Tomato growers can't find enough people to pick trusses and strip leaves, row after row, in warm, wet air. We need a self-propelled harvesting robot that runs on the heating pipes between the rows, finds ripe trusses and old leaves on both sides, holds each stalk and cuts it. It must look at the plants without waiting for the cutter to be out of the way, and must not carry disease from plant to plant. At a row's end it stops by itself, and one person pushes it over the concrete path to the next row.

We are a small firm that builds machines to order, each for one grower or research station. This is a premium product: uptime and repair on site come before price. We have a saw, lathes, mills and an assembly hall. Local suppliers cut and bend sheet, cast, forge, mould, print, grind, weld, coat and make circuit boards.

| Need | Target or limit |
|---|---|
| Volume | 10 a year |
| Pipes | 51 mm diameter, 550 mm gauge ±5 mm, crowns 201 mm above the floor |
| Path | 100 mm below the pipe crowns |
| Width in the row, not counting the working reach | 900 mm at most |
| Height of the standing structure | 4,100 mm at most |
| Mass | 300 kg at most |
| Cutting zone | 1.3 to 3.3 m above the floor, 500 mm either side of the aisle's centre |
| Square view of the fruit, both rows | 1.5 to 1.9 m above the floor |
| Load held at the cut | 3.3 kg |
| Stalk | up to 14 mm, cut within 2 s |
| Speed along the row; up and down | 0.4 m/s; 0.25 m/s at least |
| Work between charges | 4 h, recharged overnight |
| Moving joints | IP54 |

---

**A two-metre zone from a 550 mm track**

The cutting zone is 2 m high, and the track is only 550 mm wide. If the tool hangs straight down, its last wrist axes cross about 350 mm above the cut. An arm fixed at 2.3 m would then need its wrist 1.35 m up and 0.5 m out, a reach of 1.44 m. That is heavy, and it pushes hard sideways on a narrow track. I use a short arm on a lift instead. Its links are 425 and 392 mm, so the wrist reaches 817 mm. The tool must come at a stalk from any side between leaves, so the arm has six axes.

The arm's base axis lies level and points along the aisle. The left and right rows then become mirrored motions, and the base bolts flat to its carriage. The price is that the first joint carries the arm's weight when it reaches sideways.

Looking and cutting need separate heights, so two cameras and two lights get a lift of their own below the arm. Separate masts would fill the aisle, so both carriages share one mast, 320 by 200 mm. The drawback is that they can't pass each other.

**Staying on the pipes**

The frame is 40 mm slot profile, 780 by 1,200 mm, with a 5 mm steel floor. At ten a year, sawn profile needs no welding fixtures. Two 12 V batteries of 30 kg each stand on the floor. I estimate the centre of gravity at 1.2 m. The weight rights the robot with 265 × 9.81 × 0.275 = 715 Nm. A stretched arm takes about 107 Nm of that, and a 2° lean another 109 Nm.

The rollers have a hollow tread. One on each axle guides, and the other has a 10 mm flat root that takes up the ±5 mm of gauge. Each roller overhangs its bearing by 42 mm. With an even load the 15 mm axle sees 650 × 42 / 259 = 105 MPa at the drive sprocket's keyway, and at most twice that if two rollers carry everything. The axle turns, so its fatigue at that notch has to be worked out. It slopes about 0.7°, more at the heavier front, so I choose self-aligning bearings that accept 1.5°.

A 250 W gearmotor drives the rear axle by chain: 450 N continuous, 480 mm/s. Laser sensors look for pipe about 345 mm beyond the nearer axle, and I allow 200 mm to stop. That needs 265 × 0.48² / (2 × 0.2) = 153 N of grip from one axle. Outside the pipes hang four 150 mm castors, whose treads stand 100 mm below the crowns for the path.

**A screw too long to spin**

The lift screw is 12 mm thick and free over 2.43 m. Turning, it would whip at about 250 rpm with pinned ends and 560 rpm with clamped ones. At 10 mm lead, 300 mm/s needs 1,800 rpm. So the screw stands still, and each carriage turns its own ball nut by a small chain from a 400 W servo. The thrust is 1.27 × 24/16 × 2π / 0.010 × 0.85 = about 1,000 N. The loaded arm carriage weighs about 330 N. As a pinned strut, a solid 12 mm rod this long would buckle near 360 N, hardly more than that weight, so a nut at the top pulls the screw tight.

The carriages run on two 20 mm rods, held only at their ends. These are too slender for the arm's side loads. Four acetal shoes on the arm's seat therefore run in the slots of the front posts.

**One joint, two sizes**

A bought arm is the real alternative. I make our own because one 48 V supply, converted from the batteries' 24 V, then feeds every joint, and two drive sizes serve all six, so a grower can keep spares. It is the most expensive decision here.

Stretched level with the tool in line, the joint at the root holds, by my mass estimates, 38 Nm from the load, 16 from the tool, 22 from the wrists and flange, 14 from the forearm and 17 from the upper arm: 107 Nm. The large drive gives 108 Nm continuously and 150 at its peak. It has a frameless motor and a size 25 strain wave gear. A planetary gear with 3 arcminutes of play would move the jaw 1 mm at the root joint alone. The small drive gives 14 and 28 Nm. Sprung pins catch a slipping star wheel as the brake, so a power cut doesn't shock the gears.

The housings are hollow tees. Milling them from solid wastes most of the block, and dies don't pay for seventy castings a year, so they are sand cast in A356, with 4.5 mm walls round the motors, and machined at the openings. Caps are printed in PA12. Hubs, cans and flanges are turned from 6061, and the arm's straight lengths are drawn tube bonded on spigots. The upper tube, 86 by 3 mm, sees 10 MPa at 150 Nm.

**Hold, then cut**

A silicone pad closes the stalk against a fixed anvil with 100 N. Carrying 3.3 kg takes a friction of 32 / 200 = 0.16, to be measured on wet stalks. A hardened blade shears against a counter blade beside the pad, so the stalk can't bend away. At a 16 mm stalk's centre the blade gives 150 × 16 / 20 = 120 N, more than the grip's push, and the grip's self-locking screw holds it. That screw also means only one 8 W cylinder needs power at a time, within the 15 W supply at the flange. A nozzle rinses the blade between plants.

**Cables, assembly, repair**

Each lift has a cable chain in its own lane. Power and bus pairs run through the hollow joints. Camera leads and the spray hose go outside in a conduit, which limits the joints it crosses to half a turn either way.

We build the lower frame and running gear first, then batteries, switchboard, upper frame and panels. The mast goes up next. Rods, screw, scan carriage and arm carriage enter from above before its head closes. The arm plugs together from the base outward. Lift chains open at a link, so the screw stays in place.

**Check**

- Pipes and path: met; gauge 545 to 555 mm, castors 100 mm below the crowns.
- Width: met, 794 of 900 mm with the castors straight.
- Height: met, 3,660 of 4,100 mm.
- Mass: met by estimate, 265 of 300 kg; to be weighed.
- Cutting zone: met for reach. The base axis runs from 1.80 to 3.50 m between switches, and at both ends the wrist is about 0.52 m away. Clearance round the mast is to be tested.
- View: met for height, 1.46 to 2.06 m. Looking without waiting for the cutter is met for reach, because the cameras stand on 140 mm posts: with them at 1.9 m the arm's base gets down to 2.24 m, from where the lowest cut takes √(0.59² + 0.5²) = 0.77 m of the wrist's 0.817 m. On 60 mm posts the base would stop at 2.32 m, and the wrist would need √(0.67² + 0.5²) = 0.84 m. Whether the arm and its conduit clear the cameras has to be tried.
- Load of 3.3 kg: met with the tool hanging; it and the load then put 5 × 9.81 × 0.095 = 4.7 Nm on the first wrist joint, against 14. Missed as a continuous load with the tool level: the first two wrist joints can then need about 15 Nm against 14, so they may only pass through that position. Stretched right out, the joint at the root has no reserve either, with 107 Nm against 108 by my estimate. The controller therefore turns the tool down straight after a level cut and keeps a loaded arm bent; how long the small drive stands 15 Nm has to be worked out.
- Stalk: 16 mm fits, and the blade's stroke takes 14 / 8 = 1.75 s, within 2 s. Closing the pad on a 14 mm stalk adds 6 / 12 = 0.5 s, and more on a thinner one; the buyer must say whether that counts, and if so the cylinders must be faster. Whether 120 N cuts an old, woody stalk is to be tested.
- Speeds: met, 0.48 and 0.30 m/s against 0.4 and 0.25.
- Four hours: to be tested; 80 % of 105 Ah allows a mean of 21 A, and less in fact, as AGM batteries are rated over 20 h. The mean draw has to be worked out. Recharging takes 84 / 25 = 3.4 h and some hours more at a falling current, so overnight is met.
- IP54: to be tested on the arm. Missed at the lifts' nut drives, whose chain cups leave 6.5 mm open round the screw; they need seals.
- Hygiene: not shown. The nozzle sprays water, which doesn't kill plant viruses, so a disinfectant has to be chosen, then tested on blade, pad and anvil.
- Pushing by one person: not shown; the force that starts and turns 265 kg on the castors has to be worked out.
- Volume: every process suits ten a year. Cost: not costed.

Weak spots still open:

- The shoes have 0.2 mm of play on each side. Over the 133 mm between their outer ends, that can move a stretched jaw by about 3.5 mm. The cameras at the tool must correct it.
- The mast has no diagonals over its open height, so its sway needs working out and measuring. If the cameras can't correct it, the back needs a bolted metal sheet.
- I estimate a peak of 147 A on a 150 A fuse. The controller must keep the drives' peaks apart.

The gravest: stopping on wet pipe needs a friction of 0.15 if the rear axle carries 40 % of the weight, and if it slides, 265 kg runs out onto the path among people. So the stop at a row's end is missed. Before release the front axle needs a brake too, which isn't in the model below and brings the need down to 153 / 2,600 = 0.06. Its seat has to be worked out: beside the bearings the axle slopes 0.7° or more, which moves the rim of an 80 mm brake disc by 40 × tan 0.7° = 0.5 mm, while a spring brake of that size opens by only about 0.2 mm. It must let go while one person pushes the robot on or off the pipes, and the stop must be measured on wet pipe.

design.py (build123d, millimetres) builds the pieces and their assembly, and ends with product, the parts list, where each made piece names the folder of its shop programs. Its other words: bodies: what moves as one, the first standing still; joins: how the copies of a body hold; joints: a tree, each at 0 in the pose drawn; stops: copies that meet at the end of a range; couples: gears, screws, belts and cables; followers: pushed along until they touch; cables: drawn only; order: each copy with the way it comes from, and how far; show: about six seconds of the product at work; stands: false if it is held, hung or bolted down; mounted: what a wall, door or bench holds; pushed: stays until it is moved on; yearly: how many are made in a year; spec: the ratings, loads, sizes and flows of such a product; drives: what moves each axis; tools: tool points with their payload. Part 1 of 5:

FILE: design.py
"""Greenhouse tomato robot: a pipe rail trolley, a mast with two lifts, a six-axis arm and a cutting tool."""

import math
from collections import defaultdict
from functools import cache
from typing import NamedTuple

from build123d import *


# ---------------------------------------------------------------- sizes

BAR, SMALL_BAR = 40, 30  # slot profiles, with 8 and 6 mm slots
HALF = BAR / 2
SLOT, LIP, SLOT_DEPTH, CORE = 8.2, 4.4, 12.2, 6.8
KEY_HOLE = 7  # lets a hex key reach a joining screw whose head lies in a slot
NODE_WALL = 5
PANEL, PANEL_GAP, BLOCK_HALF, BLOCK_REACH = 4, 1, 12, 10
PANEL_HOLE = 6.6  # leaves the acrylic room to grow round its M5 screws

GAUGE, PIPE, PIPE_Z = 550, 51, 175.5
RAIL_Y, SLEEPER_Y, TRAVEL = (-1500, 2300), (-1100, 400, 1900), (-1200, 800)  # one length of the row is drawn; the pipe sensors see pipe through the whole travel
WIDTH, HEIGHT = 780, 610
LENGTH = 1200
BELLY = 280
DECK = BELLY + HEIGHT
SIDE_X = WIDTH / 2 - HALF
OPEN_W, OPEN_L, OPEN_H = WIDTH - 2 * BAR, LENGTH - 2 * BAR, HEIGHT - 2 * BAR
CROSS_Y = (210, 440)
DECK_BEAM_X, DECK_L = 180, CROSS_Y[0] - HALF - BAR
FLOOR_T, FLOOR_INSET = 5, 12
UNDER = BELLY - FLOOR_T

AXLE_D, AXLE_Z = 15, 224
AXLE_Y = (180, LENGTH - 180)  # set in so far that the castors swivel all round
BLOCK_X, BLOCK_W, BLOCK_L, BLOCK_DROP = 220, 40, 60, 24
GUIDE_X, GUIDE_Y, GUIDE_W, GUIDE_H, GUIDE_R = 222, (72, LENGTH - 72), 40, 84, 2
ROLLER_D, ROLLER_W, ROLLER_ROOT, TREAD_R, TREAD_FLAT = 64, 54, 46, 26, 10
ROLLER_END = GAUGE / 2 + ROLLER_W / 2
KEY, KEY_L = 5, 20
CASTOR_D, CASTOR_H, CASTOR_TRAIL, CASTOR_Y = 150, 174, 40, (62, LENGTH - 62)
MOTOR_Y, MOTOR_Z, MOTOR_FACE_X, SPROCKET_X = AXLE_Y[1] - 85, 333, 115, 150
SPROCKET_TEETH, TENSION_TRAVEL = 17, 4
BATTERY, BATTERY_Y, FOAM_T, FOAM_FITTED = (330, 172, 220), (570, 765), 6, 4
DIN_Z, DUCT_Z, DUCT_X, DUCT_D = (500, 740), 628, 250, 64
HOOD_HALF, HOOD_H, HOOD_Y = 318, 260, (465, 1150)
ROOF_T, ROOF_LAP, ROOF_END = 3, 6, 480
ROOF_Z = DECK - BAR - ROOF_T

MAST_Y, MAST_W, MAST_D, MAST_TOP = 160, 320, 200, 3660
POST_X, MAST_OPEN, MAST_GAP = MAST_W / 2 - HALF, MAST_W - 2 * BAR, MAST_D - 2 * BAR
POST_Y = (MAST_Y + HALF, MAST_Y + MAST_D - HALF)
PAD_T, FOOT_L = 10, CROSS_Y[1] + HALF
FOOT_BOLT_Y = (HALF, *CROSS_Y)
MAST_BASE = DECK + PAD_T + BAR
POST_L = MAST_TOP - BAR - MAST_BASE
TIE_Z = (MAST_BASE + HALF, 1160)
BACK_BLOCK_Z = (1260, 1672, 2297, 2922, 3547)
ROD_D, ROD_X, SUPPORT_H, SUPPORT_L, BUSH_H, BUSH_L = 20, 80, 31, 20, 21, 50  # SK20 supports, SC20UU bushings
ROD_Y = MAST_Y + BAR + SUPPORT_H
ROD_Z = (TIE_Z[1] - SUPPORT_L / 2, MAST_TOP - HALF + SUPPORT_L / 2)
SPINDLE_D, LEAD, SPINDLE_SEAT = 12, 10, 8
PLATE_T, PLATE_W = 10, 220
HANGER_X, HANGER_L = 45, 148
HANGER_Y = MAST_Y + BAR - SMALL_BAR / 2
SERVO_AT, SERVO_PCD = (-51, 56), 70
NUT_TEETH, SERVO_TEETH = 24, 16
NUT_PCD, NUT_HOUSING_PCD = 33, 56
ARM_Z, SCAN_Z = 2328, 1255  # the arm's base axis; the foot of the camera carriage
ARM_BUSH_Z, SCAN_BUSH_Z = (-87, 67), (37, 123)
SCAN_ARM_Z, SCAN_ARM_L, SCAN_POST_Y, SCAN_POST_L = 25, 200, 50, 140  # posts so long that the cameras can look at 1.9 m during the lowest cut
LIGHT_BAR_L, CAMERA_BAR_L, SEAT_BAR_L = 260, 210, 220
BUFFER_L, LOW_STOP_L, HIGH_STOP_L = 63, 90, 15
SCAN_RISE, SWITCH_LEAD = 630, 20  # each limit switch trips so far before its buffer
CHAIN_FOOT, CHAIN_WALL, ANCHOR_H = 960, 3.5, 45

BASE_RISE, SHOULDER, UPPER_ARM, ELBOW, FOREARM, WRIST, FLANGE = 89, 136, 425, 122, 392, 95, 82
POSE = (-154, 192, 73, 75, 113, -117)  # J1 to J6
BASE_D, BASE_T, BASE_PCD = 149, 8, 132
SEAT_PITCH = BASE_PCD / 2 * math.sqrt(0.5)
ARM_DRIVE_Z = -SEAT_PITCH - HALF - HANGER_L
UPPER_TUBE, FORE_TUBE, TUBE_WALL, LAP, BOND = 86, 75, 3, 20, 0.1
TUBE_FLANGE_T, TUBE_PCD, TUBE_PILOT, SLEEVE_COLLAR, ELBOW_REACH = 8, 96, 86, 3, 80
CAP_WALL, GASKET_GAP, CAST_WALL = 2.5, 0.8, 4.5
GEAR_RATIO = 101
FIT, SLIP, PRESS = 0.04, 0.12, 0.02  # play in turned and in milled seats, and interference
TOOL_FACE_D, TOOL_PCD, TOOL_RECESS = 63, 50, 31.5  # ISO 9409-1-50-4-M6

ADAPTER_T, STEM_L, HEAD_T = 6, 150, 8
HEAD_Z = ADAPTER_T + STEM_L
JAW_Z = HEAD_Z + HEAD_T
HOOK_Y, HOOK_T, ANVIL_Z, PIVOT = 10, 8, 272, (6, 277)
GRIP_AT, CUT_AT, NOZZLE_AT, DEPTH_CAMERA_X = (-18, 17), (22, 4), (42, 44), 68
CYLINDER_L, PAD_Z, GRIP_RANGE, CUT_RANGE = 62, 264, (-12, 8), (0, 14)
CAMERA_AT, CAMERA_TURN, CAMERA_Z = (-66, 38), 25, 72
CONDUIT = 20


class CableChain(NamedTuple):
    """Each runs in a lane of its own, so that the two pass each other when the carriages close up."""

    x: float
    y: float
    link: float
    width: float
    top: float  # of the run that always stands
    end_x: float  # where it comes down on its carriage


CHAINS = {"Arm": CableChain(-110, 273, 28, 42, 2450, 46), "Scan": CableChain(110, 307, 20, 24, 1560, 22)}


class RollerChain(NamedTuple):
    """The sizes of ISO 606."""

    pitch: float
    roller: float
    plate: float
    inside: float
    width: float

    def radius(self, teeth):
        return teeth * self.pitch / (2 * math.pi)

    def tip(self, teeth):
        return round(2 * self.radius(teeth) + 0.55 * self.roller)


TRAVEL_CHAIN, LIFT_CHAIN = RollerChain(9.525, 6.35, 8, 5.7, 10), RollerChain(6.35, 3.3, 6, 3.2, 8)  # 06B and 04C


class Drive(NamedTuple):
    """The sizes of an arm joint. z runs along its axis toward the cap, from the axis of the neck, which points along x."""

    name: str
    d: float  # housing
    seat: float  # where the next link's neck butts on the hub
    top: float
    rim: float  # height of the slanted cap joint on the axis
    slant: float
    cap_pcd: float
    cap_angles: tuple
    spigot: float
    spigot_l: float
    rebate: float  # under the band
    m: int  # screws
    count: int
    cord: float  # output seal
    hub_t: float
    gear: float
    gear_l: float
    gear_holes: tuple  # the reducer's bolt circles, and their counts
    output: float
    output_holes: tuple
    wave: float
    bearing: tuple  # number, bore, outside, width, inner ring
    hollow: float
    can: float
    stator: tuple  # outside, bore, length
    star: float
    clutch: tuple  # sleeve, flange, and the spring's newtons
    plate_t: float
    spacer: float

    mouth = property(lambda s: s.seat + 3)
    hub_top = property(lambda s: s.seat + s.hub_t)
    gear_face = property(lambda s: s.hub_top + s.m + 1)
    gear_back = property(lambda s: s.gear_face + s.gear_l)
    output_face = property(lambda s: s.hub_top + s.m / 2)
    web = property(lambda s: s.output_face - s.bearing[3])
    shoulder = property(lambda s: s.gear_back + s.m)
    ledge = property(lambda s: s.shoulder + 4 * s.m)
    wave_top = property(lambda s: s.output_face + 3 * s.m)
    stator_z = property(lambda s: s.gear_back + s.bearing[3] + 5)
    can_top = property(lambda s: s.stator_z + s.stator[2] + 2)
    plate_top = property(lambda s: s.can_top + s.plate_t)
    clutch_z = property(lambda s: s.can_top - 0.5)
    star_z = property(lambda s: s.plate_top + 1.5)
    clutch_top = property(lambda s: s.star_z + s.plate_t + 1.2)
    board_z = property(lambda s: s.plate_top + s.spacer)
    shaft_top = property(lambda s: s.board_z - 6)
    spacer_pcd = property(lambda s: (s.can + s.stator[0]) / 2)
    floor = property(lambda s: s.web - 6)
    tube = property(lambda s: s.hollow - 2)
    tube_z = property(lambda s: s.floor + 1)
    band_l = property(lambda s: s.spigot_l - 0.5)
    screw_ring = property(lambda s: s.band_l / 2 - 0.25)
    bush = property(lambda s: 2 * s.m + 1)
    groove = property(lambda s: s.gear - 1.7 * s.cord)


LARGE = Drive("Large", 118, -63.5, 68, 43, 16, 104, (45, 135, 225, 315), 100, 11.5, 109, 4, 8, 2, 8.5,
              110, 22, (102, 12), 85, (77, 16), 61, (6805, 25, 37, 7, 28.8), 19, 90, (79, 46, 30), 44, (26, 32, 380), 3, 16)
SMALL = Drive("Small", 77, -44.5, 57, 30, 22, 65, (60, 180, 300), 62, 9, 70, 3, 6, 1.5, 7.5,
              70, 16, (64, 8), 50, (44, 8), 35, (6802, 15, 24, 5, 17.9), 11, 55, (44, 25, 19), 25, (16, 19.6, 120), 2, 14)
SPACER_ANGLES, SOLENOID_ANGLE = (0, 120, 240), 180


class Neck(NamedTuple):
    """The side branch of a joint housing."""

    size: Drive
    d: float
    reach: float
    room: float
    blend: float
    end: str  # "socket" for a hub, "face" for a bolted flange, "spigot" for a bonded tube


BASE_NECK = Neck(LARGE, 114, SHOULDER + LARGE.seat, 95, 10, "socket")
SHOULDER_NECK = Neck(LARGE, 106, 68, 81, 8, "face")
ELBOW_NECK = Neck(LARGE, 90, 80, 70, 12, "spigot")
WRIST_NECK = Neck(SMALL, 74, WRIST + SMALL.seat, 57, 8, "socket")
ELBOW_SEAT = ELBOW + LARGE.seat
UPPER_TUBE_L = UPPER_ARM - ELBOW_NECK.reach - SHOULDER_NECK.reach - TUBE_FLANGE_T
FORE_TUBE_L = FOREARM - WRIST_NECK.reach - SLEEVE_COLLAR - ELBOW_REACH

# ---------------------------------------------------------------- features

X, Y, Z = Vector(1, 0, 0), Vector(0, 1, 0), Vector(0, 0, 1)
CUT = Mode.SUBTRACT
PITCH = {2: 0.4, 3: 0.5, 4: 0.7, 5: 0.8, 6: 1, 8: 1.25, 10: 1.5, 16: 1, 22: 1.5}
CLEARANCE = {2: 2.4, 3: 3.4, 4: 4.5, 5: 5.5, 6: 6.6, 8: 9, 10: 11}
POINT = 0.3  # length of a drill's point, in diameters
EDGE_BREAK = 0.5  # on plates that are too large to tumble


class Bore(NamedTuple):
    """A hole from the point 'at' on a face, at full diameter to 'depth'."""

    at: Vector
    along: Vector
    d: float
    depth: float
    kind: str = "plain"  # plain, reamed, flat (a counterbore), tapped or sunk
    thread: float = 0
    m: float = 0


def plain(at, along, d, depth, kind="plain"):
    return Bore(Vector(at), along, d, depth, kind)


def clear(at, along, m, depth):
    return Bore(Vector(at), along, CLEARANCE[m], depth, "plain", 0, m)


def sunk(at, along, m, depth):
    return Bore(Vector(at), along, CLEARANCE[m], depth, "sunk", 0, m)


def tapped(at, along, m, thread):
    return Bore(Vector(at), along, round(m - PITCH[m] + 0.01, 1), thread + 2 * PITCH[m], "tapped", thread, m)


def tapped_through(at, along, m, wall):
    return tapped(at, along, m, wall + 2.5 * PITCH[m])


def outward(angle):
    return Vector(math.cos(math.radians(angle)), math.sin(math.radians(angle)), 0)


def circle_of(pcd, count, z=0, start=0):
    return [outward(start + 360 * k / count) * pcd / 2 + Z * z for k in range(count)]


def spot(at, up=Z, x=None):
    return Plane(origin=Vector(at), x_dir=x, z_dir=up).location


def moved(frame, bores):
    turn = Location((0, 0, 0), frame.orientation)
    return [b._replace(at=(frame * Pos(b.at)).position, along=(turn * Pos(b.along)).position) for b in bores]


def half_section(points):
    """The sketch of a round piece, from (radius, z) corners."""
    with BuildSketch(Plane.XZ) as section:
        Polygon(*points, align=None)
    return section.sketch


def rounded(*corners):
    """A flat outline from corners (x, y) or (x, y, radius)."""
    with BuildSketch() as outline:
        Polygon(*[c[:2] for c in corners], align=None)
        for x, y, radius in (c for c in corners if len(c) > 2):
            fillet(outline.vertices().sort_by_distance((x, y, 0))[0], radius)
    face = outline.sketch.face()
    return face if face.normal_at().Z > 0 else -face


def drill(bores):
    """Cuts the holes into the piece that is being built. Threads are plain, at their major diameter."""
    cutters = []
    for b in bores:
        r = b.d / 2
        mouth = {"tapped": [(b.m / 2, -0.6), (b.m / 2, b.thread), (r, b.thread)], "sunk": [(1.12 * b.m, -0.6), (1.12 * b.m, 0), (r, 1.12 * b.m - r)]}.get(b.kind, [(r, -0.6)])
        corners = [(0, -0.6), *mouth, (r, b.depth), (0, b.depth + POINT * b.d * (b.kind != "flat"))]
        cutters.append(spot(b.at, b.along) * Solid.revolve(Face(Wire.make_polygon([(u, 0, v) for u, v in corners])), 360, Axis.Z))
    if cutters:
        add(cutters, mode=CUT)


def disc(d, z0, z1, at=(0, 0), mode=Mode.ADD):
    with Locations((*at, (z0 + z1) / 2)):
        Cylinder(d / 2, abs(z1 - z0), mode=mode)


def peg(d, at, along, length, mode=Mode.ADD):
    with Locations(spot(Vector(at) + along * length / 2, along)):
        Cylinder(d / 2, length, mode=mode)


def block(x0, x1, y0, y1, z0, z1, mode=Mode.ADD):
    with Locations(((x0 + x1) / 2, (y0 + y1) / 2, (z0 + z1) / 2)):
        Box(abs(x1 - x0), abs(y1 - y0), abs(z1 - z0), mode=mode)


def turned(outline, bores=()):
    with BuildPart() as piece:
        revolve(half_section(outline), Axis.Z)
        drill(bores)
    return piece.part


def plate(outline, thickness, bores=(), windows=(), broken=()):
    """broken: the heights of the faces whose outer edge is chamfered."""
    with BuildPart() as piece:
        extrude(outline, thickness, dir=Z)
        for z in broken:
            chamfer(piece.edges().filter_by_position(Axis.Z, z - 0.01, z + 0.01), EDGE_BREAK)
        for window in windows:
            extrude(window, thickness, dir=Z, mode=CUT)
        drill(bores)
    return piece.part


def oblong(x0, x1, y0, y1, radius):
    return rounded((x0, y0, radius), (x1, y0, radius), (x1, y1, radius), (x0, y1, radius))


class Strip(NamedTuple):
    """Bent sheet: its middle line as (x, z) corners, and its width from y0 to y1. The inside radius is 1.5 thicknesses."""

    path: list
    y0: float
    y1: float
    t: float
    bores: list


def bent(strip):
    with BuildPart() as piece:
        with BuildSketch(Plane.XZ.offset(-strip.y0)):
            with BuildLine():
                FilletPolyline(*strip.path, radius=2 * strip.t)
                offset(amount=strip.t / 2, side=Side.BOTH, kind=Kind.ARC)
            make_face()
            for end, before in ((strip.path[0], strip.path[1]), (strip.path[-1], strip.path[-2])):
                with Locations(Location(end, math.degrees(math.atan2(end[1] - before[1], end[0] - before[0])))):
                    Rectangle(strip.t, 2 * strip.t, align=(Align.MIN, Align.CENTER), mode=CUT)
        extrude(amount=strip.y1 - strip.y0, dir=Y)
        drill(strip.bores)
    return piece.part


def hat(half, rise, flange, t):
    """The middle line of a top hat that stands on z = 0; half and rise are its inside sizes."""
    side = [(half + t + flange, t / 2), (half + t / 2, t / 2), (half + t / 2, rise + t / 2)]
    return [(-x, z) for x, z in side] + side[::-1]


# ---------------------------------------------------------------- standard parts

SCREWS = {"Cap screw": "ISO4762", "Button screw": "ISO7380", "Sunk screw": "ISO10642"}
CAP_HEAD = {2: 3.8, 3: 5.5, 4: 7, 5: 8.5, 6: 10, 8: 13}
BUTTON_HEAD = {3: 5.7, 4: 7.6, 5: 9.5, 6: 10.5, 8: 14}
SOCKET = {2: 1.5, 3: 2, 4: 2.5, 5: 3, 6: 4, 8: 5}
FLANGE_NUTS = {4: (7, 10, 4.5), 5: (8, 11.8, 5), 8: (13, 17.9, 8), 10: (15, 21.8, 10)}  # DIN 6923: flats, flange, height
SET_SCREW_L, CLINCH_HOLE = 6, 6.4


def make_screw(kind, m, length):
    if kind == "Cap screw":
        top, head = m, [(m / 2, 0), (CAP_HEAD[m] / 2, 0), (CAP_HEAD[m] / 2, m)]
    elif kind == "Button screw":
        top, head = 0.55 * m, [(m / 2, 0), (BUTTON_HEAD[m] / 2, 0), (0.45 * BUTTON_HEAD[m], 0.22 * m), (0.38 * m, 0.55 * m)]
    else:
        top, head = 0, [(m / 2, -0.62 * m), (1.12 * m, 0)]
    with BuildPart() as screw:
        revolve(half_section([(0, -length), (m / 2, -length), *head, (0, top)]), Axis.Z)
        with BuildSketch(Plane.XY.offset(top)):
            RegularPolygon(SOCKET[m] / 2, 6, major_radius=False)
        extrude(amount=-0.4 * m, mode=CUT)
    return screw.part


def make_set_screw():
    with BuildPart() as screw:
        revolve(half_section([(0, -SET_SCREW_L), (1.25, -SET_SCREW_L), (2, 0.75 - SET_SCREW_L), (2, 0), (0, 0)]), Axis.Z)
        with BuildSketch():
            RegularPolygon(1, 6, major_radius=False)
        extrude(amount=-2, mode=CUT)
    return screw.part


def make_ring(outside, bore, length):
    with BuildPart() as ring:
        disc(outside, 0, length)
        Hole(bore / 2)
    return ring.part


def make_race(outer, bore, outside, width, inner):
    """One ring of a ball bearing."""
    face, r, ridge = (outside if outer else bore) / 2, inner / 2 + 0.05 * outer, 0.5
    return turned([(face, 0), (r, 0), (r, width / 2 - ridge), (r - ridge, width / 2), (r, width / 2 + ridge), (r, width), (face, width)])


def make_clinch_nut():
    return turned([(2.5, -0.9), (CLINCH_HOLE / 2, -0.9), (CLINCH_HOLE / 2, 0), (4.35, 0), (4.35, 2), (2.5, 2)])


def make_pin(d, length):
    with BuildPart() as pin:
        disc(d, 0, length)
    return pin.part


def make_nut(m, flats, height):
    with BuildPart() as nut:
        with BuildSketch():
            RegularPolygon(flats / 2, 6, major_radius=False)
            Circle(m / 2, mode=CUT)
        extrude(amount=height)
    return nut.part


def make_flange_nut(m):
    flats, flange, height = FLANGE_NUTS[m]
    with BuildPart() as nut:
        add(make_nut(m, flats, height))
        add(make_ring(flange, m, 0.15 * m))
    return nut.part


def make_o_ring(bore, cord):
    with BuildPart() as ring:
        Torus((bore + cord) / 2, cord / 2)
    return ring.part


PRELOAD = 0.2


def make_wave_spring(outside, bore, fitted, t):
    """Three waves and a gap. It fits from z = 0 to 'fitted', and is drawn into both its seats."""
    with BuildPart() as spring:
        for angle in (4, *range(15, 360, 15), 356):
            z = fitted / 2 + (fitted / 2 + PRELOAD - t / 2) * math.sin(math.radians(3 * angle))
            with BuildSketch(Plane(spot(outward(angle) * (outside + bore) / 4 + Z * z, outward(angle + 90), outward(angle)))):
                Rectangle((outside - bore) / 2, t)
        loft()
    return spring.part


def make_key():
    with BuildPart() as key:
        with BuildSketch():
            SlotOverall(KEY_L, KEY)
        extrude(amount=KEY)
    return key.part


# ---------------------------------------------------------------- slot profiles

def slot_corners(angle, closed=False):
    """A T-slot in the face that looks along angle; a closed one lies under a skin."""
    side = [(HALF - 2 * closed, SLOT / 2), (HALF - LIP, SLOT / 2), (HALF - LIP, 10.2), (12.6, 10.2), (HALF - SLOT_DEPTH, 5.2)]
    u, v = outward(angle), outward(angle + 90)
    return [tuple(u * a + v * b)[:2] for a, b in [(a, -b) for a, b in side] + side[::-1]]


def bar_section(kind):
    """Outline and voids. open: four slots. closed: none toward -y. round: a quarter circle with slots toward +x and +y. small: 30 square."""
    corner = lambda k, r: (*tuple(outward(45 + 90 * k) * HALF * math.sqrt(2))[:2], r)
    void = lambda k: [tuple(outward(90 * k) * a + outward(90 * k + 90) * b)[:2] for a, b in ((12.4, 12.4), (17.6, 12.4), (17.6, 17.6), (12.4, 17.6))]
    if kind == "round":
        arc = lambda r, a, b, n: [tuple(Vector(HALF, HALF) + outward(a + (b - a) * k / n) * r)[:2] for k in range(n + 1)]
        outline = [*slot_corners(0), corner(0, 3), *slot_corners(90), (-HALF, HALF), (-HALF, -HALF, BAR - 0.5), (HALF, -HALF)]
        voids = [void(0), [*arc(37.5, 190, 218, 4), (-7, 2.5), (-12.4, 11)], [*arc(37.5, 232, 260, 4), (11, -12.4), (2.5, -7)]]
    else:
        outline = [p for k in range(4) for p in (*(slot_corners(90 * k) if kind != "closed" or k < 3 else ()), corner(k, 3))]
        voids = [void(k) for k in range(4)] + [slot_corners(270, True)] * (kind == "closed")
    f = SMALL_BAR / BAR if kind == "small" else 1
    shrink = lambda points: [tuple(round(v * f, 2) for v in p) for p in points]
    return shrink(outline), [shrink(v) for v in voids], round(CORE * f if f == 1 else 5, 1)


class Bar(NamedTuple):
    """A length of profile along z. ends: how many have their core tapped, from z = 0."""

    kind: str
    length: float
    ends: int = 0
    cross: list = []

    @property
    def bores(self):
        m = 6 if self.kind == "small" else 8
        return [tapped((0, 0, z), way, m, {"round": 28, "small": 18}.get(self.kind, 20)) for z, way in ((0, Z), (self.length, -Z))[: self.ends]] + self.cross


def make_bar(bar):
    outline, voids, core = bar_section(bar.kind)
    with BuildPart() as piece:
        with BuildSketch():
            add(rounded(*outline))
            for void in voids:
                add(rounded(*void), mode=CUT)
            Circle(core / 2, mode=CUT)
        extrude(amount=bar.length)
        drill(bar.bores)
    return piece.part


def key_holes(face, stations, size=BAR):
    return [plain(face * size / 2 + Z * z, -face, KEY_HOLE * size / BAR, size) for z in stations]


def bolt_holes(face, stations, m, d, deep, size=BAR):
    """Counterbored holes across a profile."""
    return [b for z in stations for b in (plain(face * size / 2 + Z * z, -face, d, deep, "flat"), clear(face * (size / 2 - deep) + Z * z, -face, m, size - deep))]


LIGHT_X = (99, 119)
BARS = {
    "Corner post": Bar("round", OPEN_H, 2),
    "End rail": Bar("closed", OPEN_W, 2),
    "Bottom rail": Bar("closed", OPEN_L, 2),
    "Top rail": Bar("closed", OPEN_L, 2, key_holes(Y, [y - BAR for y in CROSS_Y])),
    "Cross member": Bar("open", OPEN_W, 2, key_holes(Y, [OPEN_W / 2 + s * DECK_BEAM_X for s in (-1, 1)])),
    "Deck beam": Bar("open", DECK_L, 1),
    "Mast foot": Bar("open", FOOT_L, 0, bolt_holes(Y, FOOT_BOLT_Y, 8, 14, HALF) + key_holes(Y, POST_Y)),
    "Mast post A": Bar("round", POST_L, 2, key_holes(X, [z - MAST_BASE for z in TIE_Z])),
    "Mast post B": Bar("round", POST_L, 2, key_holes(Y, [z - MAST_BASE for z in TIE_Z])),
    "Mast tie": Bar("closed", MAST_OPEN, 2),
    "Front mast tie": Bar("closed", MAST_OPEN, 2, key_holes(Y, [MAST_OPEN / 2])),  # the key hole for the spindle beam's screw
    "Rear mast tie": Bar("closed", MAST_OPEN, 2, bolt_holes(-Y, [MAST_OPEN / 2], 8, 14, HALF)),
    "Mast side tie": Bar("closed", MAST_GAP, 2),
    "Spindle beam": Bar("open", MAST_GAP, 2, bolt_holes(Y, [SUPPORT_H], 10, 26, 13)),
    "Seat bar": Bar("open", SEAT_BAR_L, 2),
    "Hanger": Bar("small", HANGER_L, 1, key_holes(Y, [SCAN_ARM_Z], SMALL_BAR)),
    "Scan arm": Bar("small", SCAN_ARM_L, 2, key_holes(Y, [HANGER_Y - SMALL_BAR / 2 - SCAN_POST_Y], SMALL_BAR)),
    "Scan post": Bar("small", SCAN_POST_L, 2),
    "Camera bar": Bar("small", CAMERA_BAR_L, 0, key_holes(Y, [CAMERA_BAR_L / 2 + s * HANGER_X for s in (-1, 1)], SMALL_BAR)),
    "Light bar": Bar("open", LIGHT_BAR_L, 0, bolt_holes(Y, [LIGHT_BAR_L / 2 + s * HANGER_X for s in (-1, 1)], 6, 11, HALF)
                     + bolt_holes(X, [LIGHT_BAR_L / 2 + s * x for s in (-1, 1) for x in LIGHT_X], 6, 11, HALF)),
    "Scan tie": Bar("open", CAMERA_BAR_L, 0, bolt_holes(Y, [CAMERA_BAR_L / 2 + s * HANGER_X for s in (-1, 1)], 5, 10, 23)),
    "Tool stem": Bar("open", STEM_L, 2),
}


def slot_nut_bore(m, size):
    return [tapped((0, 0, -3 * size / BAR), -Z, m, 7.6 * size / BAR)]


def make_slot_nut(m, size):
    """Its origin lies in the profile's face, with the slot along x."""
    f = size / BAR
    side = [(3.9 * f, -3 * f), (3.9 * f, -LIP * f), (8 * f, -LIP * f), (8 * f, -7.4 * f), (5.2 * f, -10.6 * f)]
    with BuildPart() as nut:
        with BuildSketch(Plane.YZ):
            Polygon(*side, *[(-y, z) for y, z in side[::-1]], align=None)
        extrude(amount=10 * f, both=True)
        Hole(m / 2)
    return nut.part


PANEL_BLOCK_BORE = [tapped((0, BLOCK_HALF, BLOCK_REACH), -Y, 5, 16)]


def make_panel_block():
    """Clips into a slot along x, and takes a panel's screw from +y."""
    with BuildPart() as piece:
        block(-14, 14, -BLOCK_HALF, BLOCK_HALF, 0, 2 * BLOCK_REACH)
        fillet(piece.edges().filter_by(Axis.Y).group_by(Axis.Z)[-1], 3)
        block(-6, 6, -SLOT / 2, SLOT / 2, -LIP, 0)
        block(-6, 6, -7, 7, -LIP - 2, -LIP)
        drill(PANEL_BLOCK_BORE)
    return piece.part


NODE_BORES = [clear(way * (HALF - NODE_WALL), way, 8, NODE_WALL) for way in (X, Y, -Z)]
NODE_PEG, NODE_ROOM = (10, 11), BAR - 2.4


def make_corner_node():
    """Joins two rails, toward +x and +y, to a post below."""
    with BuildPart() as node:
        Box(BAR, BAR, BAR)
        with Locations((HALF, HALF, -HALF)):
            Sphere(NODE_ROOM - 0.2, mode=Mode.INTERSECT)
        block(-HALF, HALF - NODE_WALL, -HALF, HALF - NODE_WALL, NODE_WALL - HALF, HALF, CUT)
        drill(NODE_BORES)
        disc(4, -HALF, 0, NODE_PEG, CUT)
    return node.part


def make_corner_cap(edge):
    """The cover of a corner node; edge is the radius of its shoulder."""
    with BuildPart() as cap:
        with BuildSketch(Plane(spot((HALF, HALF, -HALF), Y, -X))):
            add(rounded((0, 0), (BAR, 0), (BAR, BAR, edge), (0, BAR)))
            add(rounded((0, 0), (NODE_ROOM, 0), (NODE_ROOM, NODE_ROOM, edge - 2), (0, NODE_ROOM)), mode=CUT)
        revolve(axis=Axis((HALF, HALF, 0), Z), revolution_arc=90)
        disc(4 + 4 * PRESS, 1 - HALF, HALF - 3 if edge > HALF else HALF - 2, NODE_PEG)
    return cap.part


def make_end_cap():
    with BuildPart() as cap:
        extrude(oblong(-HALF, HALF, -HALF, HALF, 3), 4, dir=Z)
        disc(CORE + 4 * PRESS, -5, 0)
    return cap.part


# ---------------------------------------------------------------- panels

class Panel(NamedTuple):
    """A white panel that fills an opening of w by h, with its screws at (x, y) from the middle."""

    w: float
    h: float
    screws: list
    extra: list = []

    @property
    def bores(self):
        return [clear((x, y, PANEL), -Z, 5, PANEL)._replace(d=PANEL_HOLE) for x, y in self.screws]


def screwed_panel(w, h, along=(), up=(), extra=()):
    """Screws at 'along' on the lower and upper edge, and at 'up' on the two sides."""
    return Panel(w, h, [(x, s * (h / 2 - BLOCK_REACH)) for s in (-1, 1) for x in along] + [(s * (w / 2 - BLOCK_REACH), y) for s in (-1, 1) for y in up], list(extra))


def make_panel(panel):
    w, h = (size / 2 - PANEL_GAP * math.ceil(size / LENGTH) for size in (panel.w, panel.h))
    return plate(oblong(-w, w, -h, h, 2), PANEL, panel.bores + panel.extra)


FAN_X, FAN_PITCH, STOP_AT = 380, 105, (250, 190)
FAN_SCREWS = [(x * FAN_PITCH / 2, y * FAN_PITCH / 2) for x in (-1, 1) for y in (-1, 1)]
FAN_BORES = [clear((FAN_X + x, y, PANEL), -Z, 4, PANEL) for x, y in FAN_SCREWS]
FAN_VENTS = [plain(p + Vector(FAN_X, 0, PANEL), -Z, 11, PANEL) for pcd, n in ((36, 6), (68, 12), (100, 18)) for p in circle_of(pcd, n)]
BACK_PANEL_Z = (TIE_Z[1] + MAST_TOP - HALF) / 2
PANELS = {
    "Front panel": screwed_panel(OPEN_W, OPEN_H, (-290, 290), (0,)),
    "Rear panel": screwed_panel(OPEN_W, OPEN_H, (-290, 290), (0,), [plain((*STOP_AT, PANEL), -Z, 22.4, PANEL)]),
    "Side panel": screwed_panel(OPEN_L, OPEN_H, (-470, 0, 470), (), FAN_BORES + FAN_VENTS),
    "Deck side panel": screwed_panel(OPEN_W / 2 - DECK_BEAM_X - HALF, DECK_L, (0,), (0,)),
    "Deck middle panel": screwed_panel(2 * DECK_BEAM_X - BAR, DECK_L, (-90, 90)),
    "Mast front panel": screwed_panel(MAST_OPEN, TIE_Z[1] - TIE_Z[0] - BAR, (), (-50, 50)),
    "Mast back panel": screwed_panel(MAST_OPEN, MAST_TOP - BAR - TIE_Z[1] - HALF, (), [z - BACK_PANEL_Z for z in BACK_BLOCK_Z]),
}
SIDE_SHEET_T, SIDE_SHEET_W, SIDE_SHEET_L = 6, MAST_GAP + 20, POST_L - 4


def chain_mounts(which):
    return (CHAIN_FOOT + 100, CHAINS[which].top - 40)


def mast_side_bores(which):
    """Wide, for the scatter between the chain's two mounting blocks."""
    x = math.copysign(CHAINS[which].y - MAST_Y - MAST_D / 2, CHAINS[which].x)
    return [clear((x, z - MAST_BASE, SIDE_SHEET_T), -Z, 5, SIDE_SHEET_T)._replace(d=PANEL_HOLE) for z in chain_mounts(which)]


def make_mast_side(which):
    return plate(oblong(-SIDE_SHEET_W / 2, SIDE_SHEET_W / 2, 0, SIDE_SHEET_L, 2), SIDE_SHEET_T, mast_side_bores(which))


def make_keeper_strip():
    """A thin U that clips into a slot and grips the edge of a sheet, which ends on x = 0."""
    with BuildPart() as strip:
        block(-10, 1.8, 0, SIDE_SHEET_L, SIDE_SHEET_T / 2 - SLOT / 2, SIDE_SHEET_T / 2 + SLOT / 2)
        block(-10, 0.6, 0, SIDE_SHEET_L, 0, SIDE_SHEET_T, CUT)
    return strip.part


# ---------------------------------------------------------------- running gear

def make_pipe_rail():
    with BuildPart() as rail:
        for x in (-GAUGE / 2, GAUGE / 2):
            peg(PIPE, (x, RAIL_Y[0], PIPE_Z), Y, RAIL_Y[1] - RAIL_Y[0])
        for y in SLEEPER_Y:
            block(-GAUGE / 2 - 70, GAUGE / 2 + 70, y - 50, y + 50, 0, 6)
            for x in (-GAUGE / 2, GAUGE / 2):
                block(x - 20, x + 20, y - 3, y + 3, 6, PIPE_Z - 10)
        for x in (-GAUGE / 2, GAUGE / 2):
            peg(PIPE - 4.5, (x, RAIL_Y[0], PIPE_Z), Y, RAIL_Y[1] - RAIL_Y[0], CUT)
    return rail.part


AXLE_BEARING = (2202, AXLE_D, 35, 14, 20.4)  # self-aligning to 1.5 degrees; the loaded axle slopes 1 degree in it
AXLE_BLOCK_H = UNDER - AXLE_Z
AXLE_BLOCK_TAPS = [tapped((AXLE_BLOCK_H, y, -BLOCK_W / 2), -X, 6, 18) for y in (-18, 18)]
AXLE_BLOCK_HOLE = plain((0, 0, 0), -Z, 25, BLOCK_W)


def axle_block_outline():
    return rounded((-BLOCK_DROP, -BLOCK_L / 2, 6), (AXLE_BLOCK_H, -BLOCK_L / 2), (AXLE_BLOCK_H, BLOCK_L / 2), (-BLOCK_DROP, BLOCK_L / 2, 6))


def make_axle_block():
    """The axle runs along z; the face at +x bears on the floor plate."""
    with BuildPart() as piece:
        extrude(axle_block_outline(), BLOCK_W, dir=-Z)
        seat, depth = (AXLE_BEARING[2] - PRESS) / 2, AXLE_BEARING[3]
        revolve(half_section([(0, 0), (seat + 0.3, 0), (seat, -0.3), (seat, -depth), (0, -depth)]), Axis.Z, mode=CUT)
        drill([AXLE_BLOCK_HOLE, *AXLE_BLOCK_TAPS])
    return piece.part


GUIDE_TAPS = [tapped((0, y, 0), -Z, 6, 18) for y in (-10, 10)]


def make_rail_guide():
    """Hangs inside the pipe, and keeps a roller that climbs from leaving it."""
    with BuildPart() as guide:
        extrude(oblong(-GUIDE_W / 2, GUIDE_W / 2, -GUIDE_W / 2, GUIDE_W / 2, GUIDE_R), GUIDE_H, dir=-Z)
        drill(GUIDE_TAPS)
    return guide.part


AXLE_HALF = ROLLER_END + 0.4  # each roller pushes its bearing on until the washer seats on the axle, so the screws put no load on the bearings
SHAFT_CHAMFER = 0.5
KEYWAY_FLOOR, KEYWAY_W = AXLE_D / 2 - 3, KEY - PRESS  # P9
AXLE_TAPS = [tapped(X * s * AXLE_HALF, -X * s, 8, 18) for s in (-1, 1)]
KEY_X = {"Front": (-260, 260), "Drive": (-260, 260, SPROCKET_X)}


def make_axle(which):
    with BuildPart() as axle:
        peg(AXLE_D, (-AXLE_HALF, 0, 0), X, 2 * AXLE_HALF)
        chamfer(axle.edges().filter_by(GeomType.CIRCLE), SHAFT_CHAMFER)
        with BuildSketch(Plane.XY.offset(KEYWAY_FLOOR)):
            with Locations(*[(x, 0) for x in KEY_X[which]]):
                SlotOverall(KEY_L, KEYWAY_W)
        extrude(amount=KEY, mode=CUT)
        drill(AXLE_TAPS)
    return axle.part


ROLLER_HUB = BLOCK_X + BLOCK_W / 2 - GAUGE / 2
ROLLER_BORE, HUB_KEYWAY = AXLE_D + 0.03, AXLE_D / 2 + 2.3
ROLLER_OUTLINE = [(ROLLER_BORE / 2, ROLLER_HUB), (10.2, ROLLER_HUB), (10.2, ROLLER_HUB + 2), (14, ROLLER_HUB + 2), (14, -ROLLER_W / 2), (ROLLER_D / 2 - 1, -ROLLER_W / 2),
                  (ROLLER_D / 2, 1 - ROLLER_W / 2), (ROLLER_D / 2, ROLLER_W / 2 - 1), (ROLLER_D / 2 - 1, ROLLER_W / 2), (ROLLER_BORE / 2, ROLLER_W / 2)]


def make_roller(flat=0):
    """The hollow tread fits a 51 mm heating pipe; DIN 6885 keyway. One roller of each axle guides, and the flat root of the other takes a gauge of 545 to 555."""
    with BuildPart() as roller:
        revolve(half_section(ROLLER_OUTLINE), Axis.Z)
        with BuildSketch(Plane.XZ):
            with Locations((ROLLER_ROOT / 2 + TREAD_R, 0)):
                SlotCenterToCenter(flat, 2 * TREAD_R, rotation=90) if flat else Circle(TREAD_R)
        revolve(axis=Axis.Z, mode=CUT)
        block(0, HUB_KEYWAY, -KEY / 2, KEY / 2, ROLLER_HUB, ROLLER_W / 2, CUT)
    return roller.part


def toothed(chain, teeth, z=0):
    """The rim of a sprocket, with its middle at z."""
    with BuildPart() as rim:
        with BuildSketch(Plane.XY.offset(z)):
            Circle(chain.tip(teeth) / 2)
            with PolarLocations(chain.radius(teeth) + 0.06 * chain.roller, teeth):
                Circle(0.51 * chain.roller, mode=CUT)
        extrude(amount=chain.inside / 2 - 0.25, both=True)
    return rim.part


SPROCKET_TAP = [tapped((0, 17, 8), -Y, 4, 9.5)]


def make_sprocket():
    with BuildPart() as sprocket:
        add(toothed(TRAVEL_CHAIN, SPROCKET_TEETH))
        disc(34, -12, 12)
        Hole(AXLE_D / 2)
        block(0, HUB_KEYWAY, -KEY / 2, KEY / 2, -12, 12, CUT)
        peg(4, SPROCKET_TAP[0].at + Y, -Y, 12, CUT)
    return sprocket.part


def wrap(r0, r1, span):
    """The outline round two wheels, one at the origin and one at x = span."""
    lean = math.degrees(math.acos((r0 - r1) / span))
    ends = [outward(lean) * r0, X * span + outward(lean) * r1, X * span + outward(-lean) * r1, outward(-lean) * r0]
    with BuildSketch() as outline:
        with BuildLine():
            Line(ends[0], ends[1])
            ThreePointArc(ends[1], X * (span + r1), ends[2])
            Line(ends[2], ends[3])
            ThreePointArc(ends[3], -X * r0, ends[0])
        make_face()
    return outline.sketch


CHAIN_SPAN = math.hypot(AXLE_Y[1] - MOTOR_Y, MOTOR_Z - AXLE_Z)


def make_roller_chain(size, teeth, span):
    """Its plates lie on the pitch line, on both sides of the teeth."""
    with BuildPart() as chain:
        for way, mode in ((1, Mode.ADD), (-1, CUT)):
            extrude(wrap(*[size.radius(n) + way * size.plate / 2 for n in teeth], span), size.width / 2, both=True, mode=mode)
        extrude(wrap(*[size.tip(n) / 2 for n in teeth], span), size.inside / 2, both=True, mode=CUT)
    return chain.part


class Guard(NamedTuple):
    """A cover over the travel chain, seen along the axle, which is its origin. It is open toward the floor plate, at y = seat."""

    outline: tuple
    seat: float
    ears: tuple  # x of the screws
    keep: Keep = Keep.ALL  # the lower cover is parted at the axle

    way = property(lambda s: Y if s.seat < BELLY - AXLE_Z else -Y)
    bores = property(lambda s: [clear(Vector(x, s.seat, z) - s.way * GUARD_FOOT, s.way, 5, GUARD_FOOT) for x in s.ears for z in (-12, 12)])


GUARD_HALF, GUARD_WALL, GUARD_EAR, GUARD_FOOT = 23, 2, 9, 5
LOWER_GUARD = ((36, AXLE_BLOCK_H), (-95, AXLE_BLOCK_H), (-95, 40, 10), (-22, -36, 25), (36, -36, 30))
UPPER_GUARD = ((-127, BELLY - AXLE_Z), (14, BELLY - AXLE_Z), (14, 70, 10), (-62, 146, 25), (-127, 146, 30))
GUARDS = {
    "Front chain guard": Guard(LOWER_GUARD, AXLE_BLOCK_H, (-95 - GUARD_EAR,), Keep.BOTTOM),
    "Rear chain guard": Guard(LOWER_GUARD, AXLE_BLOCK_H, (36 + GUARD_EAR,), Keep.TOP),
    "Upper chain guard": Guard(UPPER_GUARD, BELLY - AXLE_Z, (-127 - GUARD_EAR, 14 + GUARD_EAR)),
}


def make_guard(guard):
    shaft = (MOTOR_Y - AXLE_Y[1], MOTOR_Z - AXLE_Z)
    with BuildPart() as cover:
        extrude(rounded(*guard.outline), GUARD_HALF, both=True)
        offset(amount=-GUARD_WALL, openings=cover.faces().sort_by(Axis((0, 0, 0), guard.way))[-1])
        for x in guard.ears:
            block(x - GUARD_EAR, x + GUARD_EAR, guard.seat, guard.seat - guard.way.Y * GUARD_FOOT, -GUARD_HALF, GUARD_HALF)
        drill(guard.bores)
        if guard.keep == Keep.ALL:
            block(shaft[0] - 12, shaft[0] + 12, guard.seat, shaft[1] + 10, -GUARD_HALF, 0, CUT)
        else:
            disc(AXLE_D + 3, -GUARD_HALF, GUARD_HALF, mode=CUT)
            split(bisect_by=Plane.YZ, keep=guard.keep)
    return cover.part


GEARMOTOR_TAPS = [tapped(p, -Z, 6, 12) for p in circle_of(65, 4, 0, 45)]


def make_gearmotor():
    with BuildPart() as motor:
        revolve(half_section([(0, -270), (33, -270), (35, -268), (35, -225), (41, -225), (41, -90), (40, -90), (40, 0), (20, 0), (20, 3), (7.55, 3), (7.55, -20), (0, -20)]), Axis.Z)
        block(-20, 20, 36, 52, -215, -175)
        drill(GEARMOTOR_TAPS)
    return motor.part


def make_gearmotor_shaft():
    key_z = SPROCKET_X - MOTOR_FACE_X
    with BuildPart() as shaft:
        disc(AXLE_D, -20, key_z + 12)
        block(0, KEYWAY_FLOOR + KEY, -KEY / 2, KEY / 2, key_z - KEY_L / 2, key_z + KEY_L / 2)
    return shaft.part


def make_castor_head():
    with BuildPart() as head:
        revolve(half_section([(0, 15), (4, 15), (4, 0), (19, 0), (22, -4), (22, -12), (6, -12), (6, -17.1), (9, -17.1), (9, -19), (0, -19)]), Axis.Z)
    return head.part


CASTOR_HUB = Vector(0, CASTOR_TRAIL, CASTOR_D / 2 - CASTOR_H)


def make_castor_fork():
    """Its pedal locks the swivel along the pipes, or brakes the wheel for parking."""
    with BuildPart() as fork:
        with BuildSketch(Plane.YZ):
            add(rounded((-24, -12), (30, -12), (CASTOR_TRAIL + 14, -45, 20), (CASTOR_TRAIL + 12, CASTOR_HUB.Z - 12, 10), (CASTOR_TRAIL - 12, CASTOR_HUB.Z - 12, 10), (-24, -30, 10)))
        extrude(amount=23, both=True)
        block(-20, 20, -30, 80, -17, -CASTOR_H, CUT)
        extrude(Pos(0, 0, -17) * oblong(-12, 12, 24, 72, 5), 4, dir=Z)
        Hole(6.05)
        peg(10, CASTOR_HUB - X * 27, X, 54)
    return fork.part


def make_castor_wheel():
    r = CASTOR_D / 2
    with BuildPart() as wheel:
        side = [(5.05, 19.8), (11, 19.8), (13, 6), (r - 18, 6), (r - 15, 15), (r, 15, 7)]
        with BuildSketch(Plane.XZ):
            add(rounded(*side, *[(p[0], -p[1], *p[2:]) for p in side[::-1]]))
        revolve(axis=Axis.Z)
    return wheel.part


# ---------------------------------------------------------------- the trolley's insides

class Unit(NamedTuple):
    """A bought box of w by d by h that is screwed to the floor plate at (x, y)."""

    what: str
    x: float
    y: float
    w: float
    d: float
    h: float
    grams: float
    finish: str

    @property
    def taps(self):
        return [tapped((s * (self.w / 2 - 15), s * (self.d / 2 - 15), 0), Z, 6, 10) for s in (-1, 1)]


UNITS = {
    "Arm controller": Unit("arm control box 24 V DC in, 48 V 12 A out, with safety inputs", -80, 180, 451, 168, 150, 4300, "light grey paint"),
    "Charger": Unit("battery charger 230 V to 24 V 25 A, with output fuse, thermistor and mains contact", 258, 640, 100, 260, 130, 3000, "#2f62a8 paint"),
}


def make_unit(unit):
    with BuildPart() as box:
        extrude(oblong(-unit.w / 2, unit.w / 2, -unit.d / 2, unit.d / 2, 6), unit.h - 12, dir=Z)
        with Locations((0, unit.d / 2 - 25, unit.h - 6)), GridLocations(unit.w / 4, 1, 3, 1):
            Box(14, 24, 12)
        with Locations((0, -unit.d / 2, unit.h / 2)), GridLocations(unit.w / 8, 1, 6, 1):
            Box(unit.w / 20, 6, unit.h / 2, mode=CUT)
        drill(unit.taps)
    return box.part


PUMP_AT, PUMP_H = Pos(-230, 720, BELLY + HOOD_H + 2), 70
PUMP_TAPS = [tapped((0, y, 0), Z, 6, 10) for y in (-90, 45)]
PUMP_PORTS = [Vector(x, -90, PUMP_H + 12) for x in (-16, 16)]  # the lead and the hose


def make_spray_pump():
    """Stands on the hood in the open well, away from the switchboard, and is filled from above."""
    with BuildPart() as pump:
        extrude(oblong(-45, 45, -60, 60, 14), 130, dir=Z)
        fillet(pump.edges().group_by(Axis.Z)[-1], 10)
        disc(42, 130, 170, (0, 15))
        disc(50, 170, 188, (0, 15))
        extrude(oblong(-32, 32, -115, -50, 8), PUMP_H, dir=Z)
        for port in PUMP_PORTS:
            peg(12, port, -Z, 12)
        drill(PUMP_TAPS)
    return pump.part


class Module(NamedTuple):
    """A bought device of w by h by d on the mounting rail 'row', at x."""

    what: str
    row: int
    x: float
    w: float
    h: float
    d: float
    grams: float
    finish: str


MODULES = {
    "Main fuse": Module("fuse holder with 150 A fuse, 32 V, and two load terminals", 0, -250, 36, 90, 70, 200, "light grey plastic"),
    "Contactor": Module("DC contactor 24 V 200 A, two poles", 0, -190, 55, 110, 85, 700, "dark grey plastic"),
    "Travel driver": Module("motor driver 24 V 30 A with brake output and safe torque off", 0, -110, 80, 130, 80, 600, "black plastic"),
    "Lift driver": Module("two-axis servo driver 24 V 2 x 40 A with brake outputs and safe torque off", 0, 10, 130, 150, 85, 1500, "black plastic"),
    "Vision computer": Module("vision computer 24 V 60 W, fanless, with camera ports", 0, 200, 190, 150, 75, 2200, "dark grey paint"),
    "Control supply": Module("DC converter 24 V to 24 V 10 A, regulated, with fuse", 1, -280, 50, 125, 85, 600, "aluminium"),
    "Logic controller": Module("compact logic controller 24 V with bus and digital inputs and outputs", 1, -160, 130, 100, 75, 550, "#4a5560 plastic"),
    "Safety relay": Module("two-channel safety relay 24 V with manual reset", 1, -50, 23, 100, 85, 200, "yellow plastic"),
    "Tilt sensor": Module("two-axis tilt sensor 24 V, alarm at 2 degrees", 1, 20, 45, 70, 50, 150, "black plastic"),
    "Terminal block": Module("distribution terminals 24 V 200 A, 12 fused ways, with earth bar", 1, 200, 120, 70, 50, 400, "light grey plastic"),
    "Mains breaker": Module("circuit breaker 230 V 16 A with 30 mA residual current trip, two poles", 1, 295, 36, 85, 70, 200, "white plastic"),
}
DIN_L, DIN_SCREW_X = 660, (-320, 90, 320)
DIN_SCREWS = [clear((x, 0, 1), -Z, 4, 1) for x in DIN_SCREW_X]


def make_din_rail():
    """EN 60715 top hat, 35 x 7.5, along x; it stands on z = 0."""
    side = [(13.5, 0), (13.5, 6.5), (17.5, 6.5), (17.5, 7.5), (12.5, 7.5), (12.5, 1)]
    with BuildPart() as rail:
        with BuildSketch(Plane.YZ):
            Polygon(*side, *[(-y, z) for y, z in side[::-1]], align=None)
        extrude(amount=DIN_L / 2, both=True)
        drill(DIN_SCREWS)
    return rail.part


def make_module(module):
    w, h = module.w / 2, module.h / 2
    with BuildPart() as box:
        block(-w, w, -h, h, 3, module.d - 20)
        block(-w, w, 15 - h, h - 15, module.d - 20, module.d)
        block(-w, w, -15, 15, 3, 7.5, CUT)
        block(-w, w, -17.5, 17.5, 6.5, 7.5, CUT)
        with Locations((0, 0, module.d - 20)), GridLocations(module.w / 3.5, module.h - 15, 3, 2):
            Box(4, 6, 10, mode=CUT)
    return box.part


def make_battery():
    w, d, h = BATTERY
    with BuildPart() as battery:
        extrude(oblong(-w / 2, w / 2, -d / 2, d / 2, 6), h, dir=Z)
        for x in (-130, 130):
            disc(18, h, h + 14, (x, 55))
    return battery.part


TRAY_T, STRAP_X = 3, BATTERY[0] / 2 + 22
TRAY_BORES = [clear((s * STRAP_X, y, TRAY_T), -Z, 5, TRAY_T) for s in (-1, 1) for y in BATTERY_Y]


def make_battery_tray():
    w, d = BATTERY[0] / 2 + 0.3, BATTERY[1] / 2 + 0.3
    return plate(oblong(-w - 35, w + 35, BATTERY_Y[0] - d - 15, BATTERY_Y[1] + d + 15, 8), TRAY_T, TRAY_BORES, [oblong(-w, w, y - d, y + d, 5) for y in BATTERY_Y])


def make_battery_pad():
    return plate(oblong(-150, 150, -20, 20, 3), FOAM_T)


def make_earth_lug():
    with BuildPart() as lug:
        disc(10, 0, 1)
        block(0, 11, -2, 2, 0, 1)
        peg(5, (9, 0, 3), X, 10)
        Hole(2.65)
    return lug.part


BULKHEAD_Y = CROSS_Y[1] - HALF
# Each earth wire has a screw of its own.
EARTH = {
    "floor": spot((200, 360, BELLY), Z, -Y),
    "bulkhead": spot((320, BULKHEAD_Y - 3, 680), -Y, -Z),
    "frame": spot((OPEN_W / 2, 380, BELLY + HALF), -X, Z),
    "roof": spot((235, 245, ROOF_Z), -Z, -X),
}
EARTH_SCREW = [clear((0, 0, 1), -Z, 5, 1)]
BULKHEAD_SCREW_X, BULKHEAD_H = (-230, 0, 230), ROOF_Z - BELLY
STRAP = Strip(hat(BATTERY[0] / 2 + 4, BATTERY[2] + FOAM_FITTED - TRAY_T, 28, 2), -20, 20, 2, [clear((s * STRAP_X, 0, 2), -Z, 5, 2) for s in (-1, 1)])
HOOD_FOOT = [clear((s * (HOOD_HALF + 18), y, 2), -Z, 5, 2) for s in (-1, 1) for y in (HOOD_Y[0] + 30, HOOD_Y[1] - 130)]
PUMP_SCREWS = moved(Pos(0, 0, -BELLY) * PUMP_AT, [clear(b.at - Z * 2, Z, 6, 2) for b in PUMP_TAPS])
HOOD = Strip(hat(HOOD_HALF, HOOD_H, 26, 2), *HOOD_Y, 2, HOOD_FOOT + PUMP_SCREWS)
BULKHEAD_FOOT = [plain((HALF, -x, 3), -Z, CLINCH_HOLE, 3) for x in BULKHEAD_SCREW_X]

BULKHEAD_HEAD = [clear((HALF, -x, BULKHEAD_H - 3), Z, 6, 3) for x in BULKHEAD_SCREW_X]
BULKHEAD_HOLES = [clear((-3, -x, z - BELLY), X, 4, 3) for z in DIN_Z for x in DIN_SCREW_X] + [clear((-3, -EARTH["bulkhead"].position.X, EARTH["bulkhead"].position.Z - BELLY), X, 5, 3)]
BULKHEAD = Strip([(36, 1.5), (-1.5, 1.5), (-1.5, BULKHEAD_H - 1.5), (36, BULKHEAD_H - 1.5)], 4 - OPEN_W / 2, OPEN_W / 2 - 4, 3,
                 BULKHEAD_FOOT + BULKHEAD_HEAD + BULKHEAD_HOLES + [plain((-3, s * DUCT_X, DUCT_Z - BELLY), X, DUCT_D, 3) for s in (-1, 1)])
BRACKET_FOOT = [clear((x, y, 4), -Z, 8, 4) for x in (-75, -35) for y in (-48, 48)]
BRACKET_FACE = [clear((4, b.at.X, MOTOR_Z - BELLY + b.at.Y), -X, 6, 4) for b in GEARMOTOR_TAPS]
MOTOR_BRACKET = Strip([(-90, 2), (2, 2), (2, 100)], -60, 60, 4, BRACKET_FOOT + BRACKET_FACE + [plain((4, 0, MOTOR_Z - BELLY), -X, 40.4, 4)])
BULKHEAD_AT, BRACKET_AT = spot((0, BULKHEAD_Y, BELLY), Z, Y), Pos(MOTOR_FACE_X, MOTOR_Y, BELLY)
GUARD_AT = spot((SPROCKET_X, AXLE_Y[1], AXLE_Z), X, Y)

FLOOR_SCREWS = [clear((s * SIDE_X, y, UNDER), Z, 8, FLOOR_T) for s in (-1, 1) for y in (160, 450, 750, 1040)] \
    + [clear((x, y, UNDER), Z, 8, FLOOR_T) for x in (-220, 220) for y in (HALF, LENGTH - HALF)]
BULKHEAD_SCREWS = [clear((x, BULKHEAD_Y + HALF, UNDER), Z, 5, FLOOR_T) for x in BULKHEAD_SCREW_X]
CASTOR_BORES = [clear((s * SIDE_X, y, UNDER), Z, 8, FLOOR_T) for y in CASTOR_Y for s in (-1, 1)]
BLOCK_SCREWS = [sunk((s * BLOCK_X, y + b.at.Y, BELLY), -Z, b.m, FLOOR_T) for y in AXLE_Y for s in (-1, 1) for b in AXLE_BLOCK_TAPS]
UNIT_SCREWS = {name: [clear((u.x + b.at.X, u.y + b.at.Y, UNDER), Z, 6, FLOOR_T) for b in u.taps] for name, u in UNITS.items()}
GUIDE_AT = [Pos(s * GUIDE_X, y, UNDER) for y in GUIDE_Y for s in (-1, 1)]
GUIDE_SCREWS = [sunk(b.at + Z * FLOOR_T, -Z, b.m, FLOOR_T) for at in GUIDE_AT for b in moved(at, GUIDE_TAPS)]
# A pair of pipe sensors looks out from each end, down onto the pipes' crowns 345 beyond the nearer axle; braking is allowed 200, which the rear axle alone can overrun on wet pipe.
PIPE_SENSOR, PIPE_SENSOR_INSET, PIPE_SENSOR_DIP = (20, 70, 32), 45, 15
PIPE_SENSOR_AT = [Pos(s * GAUGE / 2, y, UNDER) * Rot(0, 0, turn) for y, turn in ((PIPE_SENSOR_INSET, 0), (LENGTH - PIPE_SENSOR_INSET, 180)) for s in (-1, 1)]
PIPE_SENSOR_TAPS = [tapped((0, y, 0), -Z, 4, 10) for y in (20, 50)]
PIPE_SENSOR_SCREWS = [sunk(b.at + Z * FLOOR_T, -Z, b.m, FLOOR_T) for at in PIPE_SENSOR_AT for b in moved(at, PIPE_SENSOR_TAPS)]
GLAND_D, FLOOR_GLANDS = 16, [at * Pos(0, PIPE_SENSOR[1] + 15, FLOOR_T) for at in PIPE_SENSOR_AT[1:]]
DRAIN_D, ROOF_DRAINS = 10, [(s * 340, 310) for s in (-1, 1)]
FLOOR_DRAINS = ROOF_DRAINS + [(s * 100, 1140) for s in (-1, 1)]
FLOOR_BORES = moved(Pos(0, 0, -UNDER), FLOOR_SCREWS + BULKHEAD_SCREWS + CASTOR_BORES + BLOCK_SCREWS + GUIDE_SCREWS + PIPE_SENSOR_SCREWS + [b for bores in UNIT_SCREWS.values() for b in bores] + [
    tapped_through((b.at.X, b.at.Y, BELLY), -Z, b.m, FLOOR_T)
    for b in TRAY_BORES + HOOD_FOOT + moved(EARTH["floor"], EARTH_SCREW) + [b for guard in GUARDS.values() for b in moved(GUARD_AT, guard.bores)]]
    + [plain(at.position, -Z, GLAND_D, FLOOR_T) for at in FLOOR_GLANDS] + [plain((*at, BELLY), -Z, DRAIN_D, FLOOR_T) for at in FLOOR_DRAINS])


def floor_outline():
    return oblong(4 - WIDTH / 2, WIDTH / 2 - 4, FLOOR_INSET, LENGTH - FLOOR_INSET, 36)


def make_floor_plate():
    """Set in from the frame's faces, with a window for the chain, and slots in which the motor slides to tension it. The lower edge, which a hand can reach, is broken."""
    r, reach = CLEARANCE[8] / 2, CLEARANCE[8] / 2 + TENSION_TRAVEL
    slots = [oblong(b.at.X - r, b.at.X + r, b.at.Y - reach, b.at.Y + reach, r - 0.5) for b in moved(BRACKET_AT, BRACKET_FOOT)]
    return plate(floor_outline(), FLOOR_T, FLOOR_BORES, [oblong(SPROCKET_X - 20, SPROCKET_X + 20, MOTOR_Y - 2, AXLE_Y[1] + 10, 5), *slots], broken=[0])


def make_grommet(hole, wall, bore, bores=()):
    """Drawn free: the hole squeezes its 3 mm wall by 0.6. A membrane closes it down to the bore."""
    r = hole / 2 + 0.6
    return turned([(r - 3, -wall - 2.5), (r, -wall - 2.5), (r + 0.5, -wall - 0.3), (r, -wall), (r, 0), (r + 3, 0), (r + 3, 2), (bore / 2, 2), (bore / 2, -1), (r - 3, -1)], bores)


def make_edge_seal():
    """Clips on the bulkhead's edge, which ends on x = 0; its lip closes the gap to the side panel. Drawn free: the sheet spreads its jaws."""
    half, t = OPEN_H / 2 - 12, BULKHEAD.t
    with BuildPart() as seal:
        block(-10, 2, -half, half, -2 - t / 2, 2 + t / 2)
        block(2, SIDE_X + BLOCK_HALF - BULKHEAD.y1, -half, half, -1, 1)
        block(-10, 0, -half, half, 0.5 - t / 2, t / 2 - 0.5, CUT)
    return seal.part


def make_pipe_sensor():
    """Hangs from z = 0, and looks toward -y and down."""
    (w, length, h), lean = PIPE_SENSOR, math.tan(math.radians(PIPE_SENSOR_DIP))
    with BuildPart() as sensor:
        with BuildSketch(Plane.YZ):
            add(rounded((0, 0), (length, 0), (length, -h, 3), (h * lean, -h, 3)))
        extrude(amount=w / 2, both=True)
        peg(14, (0, h * lean / 2, -h / 2), (Y + Z * lean).normalized(), 2, CUT)
        drill(PIPE_SENSOR_TAPS)
    return sensor.part


FAN_TAPS = [tapped((x, y, 0), -Z, 4, 10) for x, y in FAN_SCREWS]


def make_fan():
    with BuildPart() as fan:
        extrude(oblong(-60, 60, -60, 60, 7), 25, dir=-Z)
        disc(114, -25, 0, mode=CUT)
        disc(44, -25, -2)
        with Locations((0, 0, -13)), PolarLocations(39, 7):
            Box(38, 26, 2, rotation=(35, 0, 0))
        with BuildSketch(Plane.XY.offset(-25)):
            for r in (49, 40, 31):
                Circle(r)
                Circle(r - 2, mode=CUT)
            Rectangle(118, 3)
            Rectangle(3, 118)
        extrude(amount=2)
        drill(FAN_TAPS)
    return fan.part


def make_stop_button():
    with BuildPart() as button:
        revolve(half_section([(0, -40), (11, -40), (11, 0), (15, 0), (15, 8), (9, 8), (9, 14), (20, 16), (20, 23), (12, 28), (0, 29)]), Axis.Z)
    return button.part


# ---------------------------------------------------------------- on the deck

PAD_BORE = [clear((0, 0, PAD_T), -Z, 8, PAD_T)]


def make_mast_pad():
    return plate(oblong(-14, 14, -16, 16, 3), PAD_T, PAD_BORE)


STEREO_TAPS = [tapped((x, 0, 0), Z, 3, 6) for x in (-40, 40)]
STEREO_PLATE_SCREWS = [clear((x, 0, 3), -Z, 5, 3) for x in (-97, 97)]
STEREO_SCREWS = [sunk((b.at.X, 0, 0), Z, 3, 3) for b in STEREO_TAPS]
